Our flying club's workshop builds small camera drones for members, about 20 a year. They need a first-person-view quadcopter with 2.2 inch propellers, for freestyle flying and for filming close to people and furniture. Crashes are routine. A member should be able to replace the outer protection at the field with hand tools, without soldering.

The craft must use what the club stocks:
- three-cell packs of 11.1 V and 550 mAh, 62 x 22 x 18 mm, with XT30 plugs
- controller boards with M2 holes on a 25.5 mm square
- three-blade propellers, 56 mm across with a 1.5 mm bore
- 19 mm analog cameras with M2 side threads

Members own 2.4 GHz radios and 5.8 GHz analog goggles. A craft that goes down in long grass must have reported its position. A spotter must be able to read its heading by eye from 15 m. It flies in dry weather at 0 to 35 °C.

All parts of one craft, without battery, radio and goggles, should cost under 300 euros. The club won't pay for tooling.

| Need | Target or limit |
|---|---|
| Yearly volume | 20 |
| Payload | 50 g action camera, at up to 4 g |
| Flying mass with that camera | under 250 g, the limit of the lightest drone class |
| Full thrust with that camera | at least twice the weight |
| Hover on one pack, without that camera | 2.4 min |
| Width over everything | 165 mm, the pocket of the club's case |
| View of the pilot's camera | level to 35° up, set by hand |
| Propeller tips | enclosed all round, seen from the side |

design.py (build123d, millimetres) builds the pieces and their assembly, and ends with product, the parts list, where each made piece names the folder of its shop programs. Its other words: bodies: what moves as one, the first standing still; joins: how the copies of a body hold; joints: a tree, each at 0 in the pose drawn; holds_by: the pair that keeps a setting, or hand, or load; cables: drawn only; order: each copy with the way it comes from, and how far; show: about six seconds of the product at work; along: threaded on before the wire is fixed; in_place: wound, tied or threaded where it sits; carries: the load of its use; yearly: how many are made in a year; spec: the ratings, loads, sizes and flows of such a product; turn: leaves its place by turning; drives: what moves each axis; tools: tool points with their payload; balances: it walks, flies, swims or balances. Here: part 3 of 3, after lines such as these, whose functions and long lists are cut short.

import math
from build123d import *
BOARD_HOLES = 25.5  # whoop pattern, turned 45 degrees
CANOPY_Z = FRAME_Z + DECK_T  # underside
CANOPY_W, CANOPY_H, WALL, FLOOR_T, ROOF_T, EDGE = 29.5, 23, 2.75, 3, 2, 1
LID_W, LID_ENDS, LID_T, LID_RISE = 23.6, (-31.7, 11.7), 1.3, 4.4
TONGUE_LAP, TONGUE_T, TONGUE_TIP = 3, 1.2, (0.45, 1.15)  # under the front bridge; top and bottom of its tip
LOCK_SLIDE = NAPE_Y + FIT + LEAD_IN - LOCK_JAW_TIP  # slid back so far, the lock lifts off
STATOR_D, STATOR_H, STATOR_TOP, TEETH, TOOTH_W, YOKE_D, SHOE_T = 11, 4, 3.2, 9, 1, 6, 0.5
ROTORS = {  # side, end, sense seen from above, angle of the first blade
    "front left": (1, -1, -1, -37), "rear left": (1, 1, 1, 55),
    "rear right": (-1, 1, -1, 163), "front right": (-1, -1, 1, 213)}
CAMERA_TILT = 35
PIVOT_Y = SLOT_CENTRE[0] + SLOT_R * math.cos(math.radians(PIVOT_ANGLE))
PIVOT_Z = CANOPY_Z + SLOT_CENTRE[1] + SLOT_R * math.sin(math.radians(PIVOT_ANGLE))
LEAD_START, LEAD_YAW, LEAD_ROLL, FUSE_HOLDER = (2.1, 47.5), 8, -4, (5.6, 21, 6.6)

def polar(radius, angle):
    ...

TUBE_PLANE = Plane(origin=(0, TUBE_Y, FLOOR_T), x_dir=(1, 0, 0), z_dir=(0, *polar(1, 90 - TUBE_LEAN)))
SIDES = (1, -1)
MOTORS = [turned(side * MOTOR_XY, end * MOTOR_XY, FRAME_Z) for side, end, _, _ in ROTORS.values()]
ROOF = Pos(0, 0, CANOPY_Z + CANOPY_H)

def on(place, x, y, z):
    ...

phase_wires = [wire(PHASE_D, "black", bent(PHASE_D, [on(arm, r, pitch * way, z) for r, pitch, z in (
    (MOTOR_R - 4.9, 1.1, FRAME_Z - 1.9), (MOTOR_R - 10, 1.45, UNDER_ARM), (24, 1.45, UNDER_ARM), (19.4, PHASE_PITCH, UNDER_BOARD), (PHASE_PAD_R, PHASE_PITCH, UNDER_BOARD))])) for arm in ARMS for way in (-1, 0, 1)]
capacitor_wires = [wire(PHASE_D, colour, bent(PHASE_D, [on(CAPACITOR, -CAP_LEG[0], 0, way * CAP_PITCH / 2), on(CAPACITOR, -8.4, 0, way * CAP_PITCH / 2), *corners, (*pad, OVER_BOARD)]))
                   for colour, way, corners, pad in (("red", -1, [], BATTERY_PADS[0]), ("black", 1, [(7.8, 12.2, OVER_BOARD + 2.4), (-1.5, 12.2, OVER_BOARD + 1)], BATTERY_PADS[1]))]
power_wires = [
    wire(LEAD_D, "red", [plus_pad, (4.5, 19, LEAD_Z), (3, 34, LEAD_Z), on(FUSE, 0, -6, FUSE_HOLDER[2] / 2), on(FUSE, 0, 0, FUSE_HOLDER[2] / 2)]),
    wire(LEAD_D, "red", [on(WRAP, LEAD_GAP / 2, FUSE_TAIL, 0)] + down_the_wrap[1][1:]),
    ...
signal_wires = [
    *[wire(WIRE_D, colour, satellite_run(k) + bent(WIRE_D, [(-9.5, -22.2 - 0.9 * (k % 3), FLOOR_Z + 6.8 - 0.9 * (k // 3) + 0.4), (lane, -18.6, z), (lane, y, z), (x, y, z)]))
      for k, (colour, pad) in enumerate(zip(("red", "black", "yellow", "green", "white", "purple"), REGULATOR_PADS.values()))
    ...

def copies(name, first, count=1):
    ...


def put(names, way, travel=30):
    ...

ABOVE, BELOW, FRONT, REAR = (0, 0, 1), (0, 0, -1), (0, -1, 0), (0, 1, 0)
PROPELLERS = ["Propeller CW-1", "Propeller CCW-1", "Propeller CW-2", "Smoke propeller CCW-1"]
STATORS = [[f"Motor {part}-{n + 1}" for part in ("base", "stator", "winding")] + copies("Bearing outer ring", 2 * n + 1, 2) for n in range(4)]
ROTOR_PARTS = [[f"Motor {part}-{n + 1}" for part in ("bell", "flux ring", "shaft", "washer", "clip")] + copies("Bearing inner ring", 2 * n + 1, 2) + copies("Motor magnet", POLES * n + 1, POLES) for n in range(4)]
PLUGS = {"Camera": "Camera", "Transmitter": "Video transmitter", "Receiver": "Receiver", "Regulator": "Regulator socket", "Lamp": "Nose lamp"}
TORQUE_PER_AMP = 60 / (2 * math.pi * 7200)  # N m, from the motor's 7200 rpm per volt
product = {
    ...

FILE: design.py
    "joins": [
        # the inserts are melted in with a hot tip, and hold by their knurl
        *[[f"Insert-{n + 1}", "Guard-1", "press"] for n in range(4)],
        *[[f"Insert-{n + 5}", "Canopy-1", "press"] for n in range(4)],
        *[[f"Insert-{n + 9}", f"Grip nut-{n + 1}", "press"] for n in range(4)],
        *[[f"Cable mount-{n + 1}", "Frame-1", "snap"] for n in range(4)],  # a light pull cams one off, to change a motor
        # plugs hold by their contacts, and are pulled by hand
        *[[f"{name} plug-1", f"{unit}-1", "press"] for name, unit in PLUGS.items()],
        ["Regulator socket-1", "Regulator board-1", "solder"],
        *[[f"Antenna tie-{n + 1}", held, "tie"] for n in range(2) for held in ("Canopy-1", "Receiver antenna-1")],
        ["Lid-1", "Canopy-1", "snap"], ["Cable lock-1", "Canopy-1", "snap"], ["Satellite mount-1", "Frame-1", "snap"],
        ["Satellite module-1", "Satellite mount-1", "glue"],  # thin double-sided tape, left undrawn
        ["Foam pad-1", "Canopy-1", "glue"], ["Video transmitter-1", "Foam pad-1", "glue"],
        ["Receiver-1", "Canopy-1", "glue"], ["Regulator board-1", "Canopy-1", "glue"], ["Video antenna-1", "Canopy-1", "glue"],  # a dab of silicone each, which peels off
        ["Capacitor tape-1", "Frame-1", "glue"], ["Capacitor tape-1", "Capacitor-1", "glue"],  # adhesive tape, wound round both
        ["Lamp band-1", "Canopy-1", "tie"], ["Lamp band-1", "Nose lamp-1", "tie"],
        *[[f"Lamp end-{n + 1}", "Nose lamp-1", "glue"] for n in range(2)],  # the shrink caps are lined with adhesive
        ["Battery strap-1", "Guard-1", "tie"], ["Battery strap-1", "Battery-1", "tie"],  # closed by its hook-and-loop lap
        ["Lead tie-1", "Guard-1", "tie"], ["Lead tie-1", "Fuse holder-1", "tie"], ["Minus wire tie-1", "Guard-1", "tie"],
        ["Lead wrap-1", "Fuse holder-1", "glue"], ["Lead wrap-1", "XT30 plug-1", "glue"],  # the wires inside carry the plug, and the tape only covers them
        ["Battery plug-1", "XT30 plug-1", "press"], ["Satellite plug-1", "Satellite module-1", "press"], ["Ferrite winding-1", "Satellite plug-1", "crimp"],
        ["Ferrite winding-1", "Ferrite ring-1", "tie"],
    ],
    "joints": [
        *[{"name": name, "type": "hinge", "on": "frame", "moves": f"{name} rotor", "at": on(MOTORS[n], 0, 0, -STATOR_TOP - STATOR_H / 2), "axis": (0, 0, sense)} for n, (name, (_, _, sense, _)) in enumerate(ROTORS.items())],
        # level to 50 degrees up; slackened, its screws also move along the cheeks' slots, which is left out
        {"name": "camera tilt", "type": "hinge", "on": "frame", "moves": "camera", "at": (0, PIVOT_Y, PIVOT_Z), "axis": (-1, 0, 0), "range": [-CAMERA_TILT, 15], "holds_by": ["Camera-1", "Inner camera sleeve-1"]},
    ],
    # estimated: 2.7 A in a hover, 5 A lasting in the propeller's wash, 8 A at full throttle (48,000 rpm, 1.4 N), 10 A while speeding up
    "drives": [{"joint": name, "by": [f"Motor stator-{n + 1}", f"Motor bell-{n + 1}"], "rated": round(5 * TORQUE_PER_AMP, 4), "peak": round(10 * TORQUE_PER_AMP, 4), "speed": 48000 * 6} for n, name in enumerate(ROTORS)],
    "tools": [{"on": "Lid-1", "at": (0, sum(LID_ENDS) / 2, CANOPY_Z + CANOPY_H + LID_T + LID_RISE), "payload_kg": 0.05}],  # an action camera, for which a lid with a mount replaces this plain one
    # Rails
    #   battery  11.1 V; 11 A in a hover, 33 A at full throttle, 41 A while all four speed up: pack, XT30, fuse in the plus wire, 18 AWG to the board's pads, 220 uF across them
    #            the 30 A fuse guards the XT30 and the wires, and carries full throttle and the short peaks without opening; the XT30 makes under 1 W at full throttle, which empties the pack in a minute
    #            the pack has no protection chip: the board warns at 10.5 V, and it is charged off the craft through its balance plug and a 5 A fuse
    #   5 V      from the board's regulator, which limits it to 2 A: camera, video transmitter, receiver, nose lamp
    #   9 V      from the board's second regulator, limited to 2 A as well: regulator board; no thin wire carries the battery rail out of the stack
    #   5 V GNSS 50 mA, from the regulator board: satellite module
    # Loads and inputs; every lead is soldered to the board, and the signal leads are plugged at their units
    #   motors            one 35 A speed controller each, three 24 AWG phase wires soldered under the board, since no plug this small bears 10 A;
    #                     they brake electrically and sense position from the induced voltage
    #   camera            5 V, ground, video to the on-screen display: three-way plug, 1.25 mm
    #   receiver          5 V, ground, serial in and out: four-way plug; coaxial lead to the T antenna
    #   video transmitter 5 V, ground, video, control: five-way plug; coaxial lead to the whip
    #   regulator board   9 V, ground and the satellite module's four signals: seven-way plug
    #   satellite module  5 V, ground, serial in and out, compass clock and data: from the regulator board through the ferrite to a six-way plug
    #   nose lamp         5 V, ground, data: three-way plug under the chin
    #   stop              the radio's arming switch or a lost signal stops all four motors; pulling the XT30 cuts everything
    "cables": phase_wires + capacitor_wires + power_wires + signal_wires,
    "order": [
        {"put": ["Frame-1"]},
        *[put(STATORS[n] + ROTOR_PARTS[n], BELOW) for n in range(4)],
        put(copies("Motor screw", 1, 16), ABOVE),
        {"group": "regulator", "steps": [{"put": ["Regulator board-1"]}, put(["Regulator socket-1"], (1, 0, 0))]},
        {"group": "canopy", "steps": [
            {"put": ["Canopy-1"]}, put(copies("Insert", 5, 4), ABOVE),
            put(["Foam pad-1"], ABOVE), put(["Video transmitter-1"], ABOVE), put(["Receiver-1"], ABOVE), put(["@regulator"], ABOVE),
            put(["Camera-1", "Camera lens-1"], (0, *polar(1, 180 - CAMERA_TILT))), put(copies("Inner camera sleeve", 1, 2), FRONT),
            *[put([f"{name}-{n + 1}"], (side, 0, 0)) for n, side in enumerate(SIDES) for name in ("Outer camera sleeve", "Camera screw")],
            put(["Video antenna-1", "Antenna whip-1"], tuple(TUBE_PLANE.z_dir)), put(["Receiver antenna-1"], REAR), {"put": copies("Antenna tie", 1, 2), "in_place": "wound"},
            put(["Nose lamp-1", *copies("Lamp end", 1, 2)], FRONT), {"put": ["Lamp band-1"], "in_place": "wound"}]},
        put(["@canopy"], ABOVE),
        put(copies("Canopy screw", 1, 4), BELOW),
        # with the frame upside down, each piece of the stack rests in a seat or cup of the one before
        put(copies("High board sleeve", 1, 4), BELOW),
        {"group": "board", "steps": [{"put": ["Flight controller-1", "USB socket-1"]}, put(copies("Grommet", 1, 4), ABOVE)]},
        put(["@board"], BELOW),  # its signal leads go ahead through the wire hole; the motors' leads are soldered on once it lies there
        put(copies("Cable mount", 1, 4), BELOW),
        put(["Capacitor-1"], BELOW), {"put": ["Capacitor tape-1"], "in_place": "wound"},
        put(copies("Low board sleeve", 1, 4), BELOW),
        {"group": "guard", "steps": [
            {"put": ["Guard-1"]}, put(copies("Insert", 1, 4), ABOVE),
            *[step for n, (side, wing) in enumerate(((1, "Left wing-1"), (-1, "Right wing-1"))) for step in (
                put(copies("Wing screw", 2 * n + 1, 2), (-side, 0, 0), 16), put([wing], (side, 0, 0)),
                *[step for k in (2 * n + 1, 2 * n + 2) for step in (
                    {"group": f"grip nut {k}", "steps": [{"put": [f"Grip nut-{k}"]}, put([f"Insert-{k + 8}"], (side, 0, 0))]}, put([f"@grip nut {k}"], (side, 0, 0)))])]]},
        put(["@guard"], BELOW),
        put(copies("Stack screw", 1, 4), ABOVE, 55), put(copies("Lock nut", 1, 4), BELOW),
        # the canopy's plugs go in through the hatch, the lamp's from under the chin
        {"put": ["Camera plug-1"], "path": [(0, *polar(3.6, -CAMERA_TILT)), (0, 6, 0), (0, 0, 30)]},
        put(["Transmitter plug-1", "Receiver plug-1", "Regulator plug-1"], ABOVE), {"put": ["Lamp plug-1"], "path": [(0, 4, 0), (0, 0, -4), (0, -30, 0)]},
        {"put": ["Minus wire tie-1"], "in_place": "tied"},
        {"put": ["Fuse holder-1"], "path": [[0, 0, 3], [0, 30, 0]]}, {"put": ["Lead tie-1"], "in_place": "tied"},
        {"put": ["Lead wrap-1"], "in_place": "wound"},
        put(["XT30 plug-1"], BELOW),
        put(["Satellite mount-1"], ABOVE), put(["Satellite module-1"], ABOVE), put(["Satellite plug-1"], (1, 0, 0), 3.5),
        {"put": ["Ferrite winding-1"], "in_place": "wound"}, {"put": ["Ferrite ring-1"], "along": "Ferrite winding-1"},  # the wires are wound through the ring
        {"put": ["Lid-1"], "turn": {"at": on(ROOF, 0, LID_ENDS[0], 0), "axis": (1, 0, 0), "angle": 10}, "path": [[0, TONGUE_LAP + 1, 0], [0, 0, 30]]},
        {"put": ["Cable lock-1"], "path": [[0, LOCK_SLIDE, 0], [0, 0, 30]]},
        put(PROPELLERS, BELOW), put(copies("Propeller screw", 1, 8), BELOW),
        put(["Battery-1", "Balance plug-1"], BELOW), {"put": ["Battery strap-1"], "in_place": "threaded"}, put(["Battery plug-1"], (*polar(1, LEAD_YAW - 90), 0), 7),
    ],
    "show": [
        {"light": True, "seconds": 0.4},
        {"move": {"camera tilt": -CAMERA_TILT}, "seconds": 0.8},
        {"move": {"camera tilt": 0}, "seconds": 0.8},
        {"move": {name: 360 for name in ROTORS}, "seconds": 1},
        {"move": {name: 2160 for name in ROTORS}, "seconds": 1.6, "steady": True},
        {"move": {name: 3960 + 360 * end for name, (_, end, _, _) in ROTORS.items()}, "seconds": 1.4, "steady": True},
    ],
    "carries": [{"on": ["Lid-1"], "newtons": 2}],  # a 50 g action camera at 4 g
    "spec": {"grams": 175, "size": [145, None, None], "volts": 11.1, "run_hours": 0.04, "mates": [["Flight controller-1", f"holes {BOARD_HOLES}"]],
             "loads": [{"on": f"Motor base-{n + 1}", "newtons": 1.5, "way": ABOVE} for n in range(4)]},  # peak thrust
}
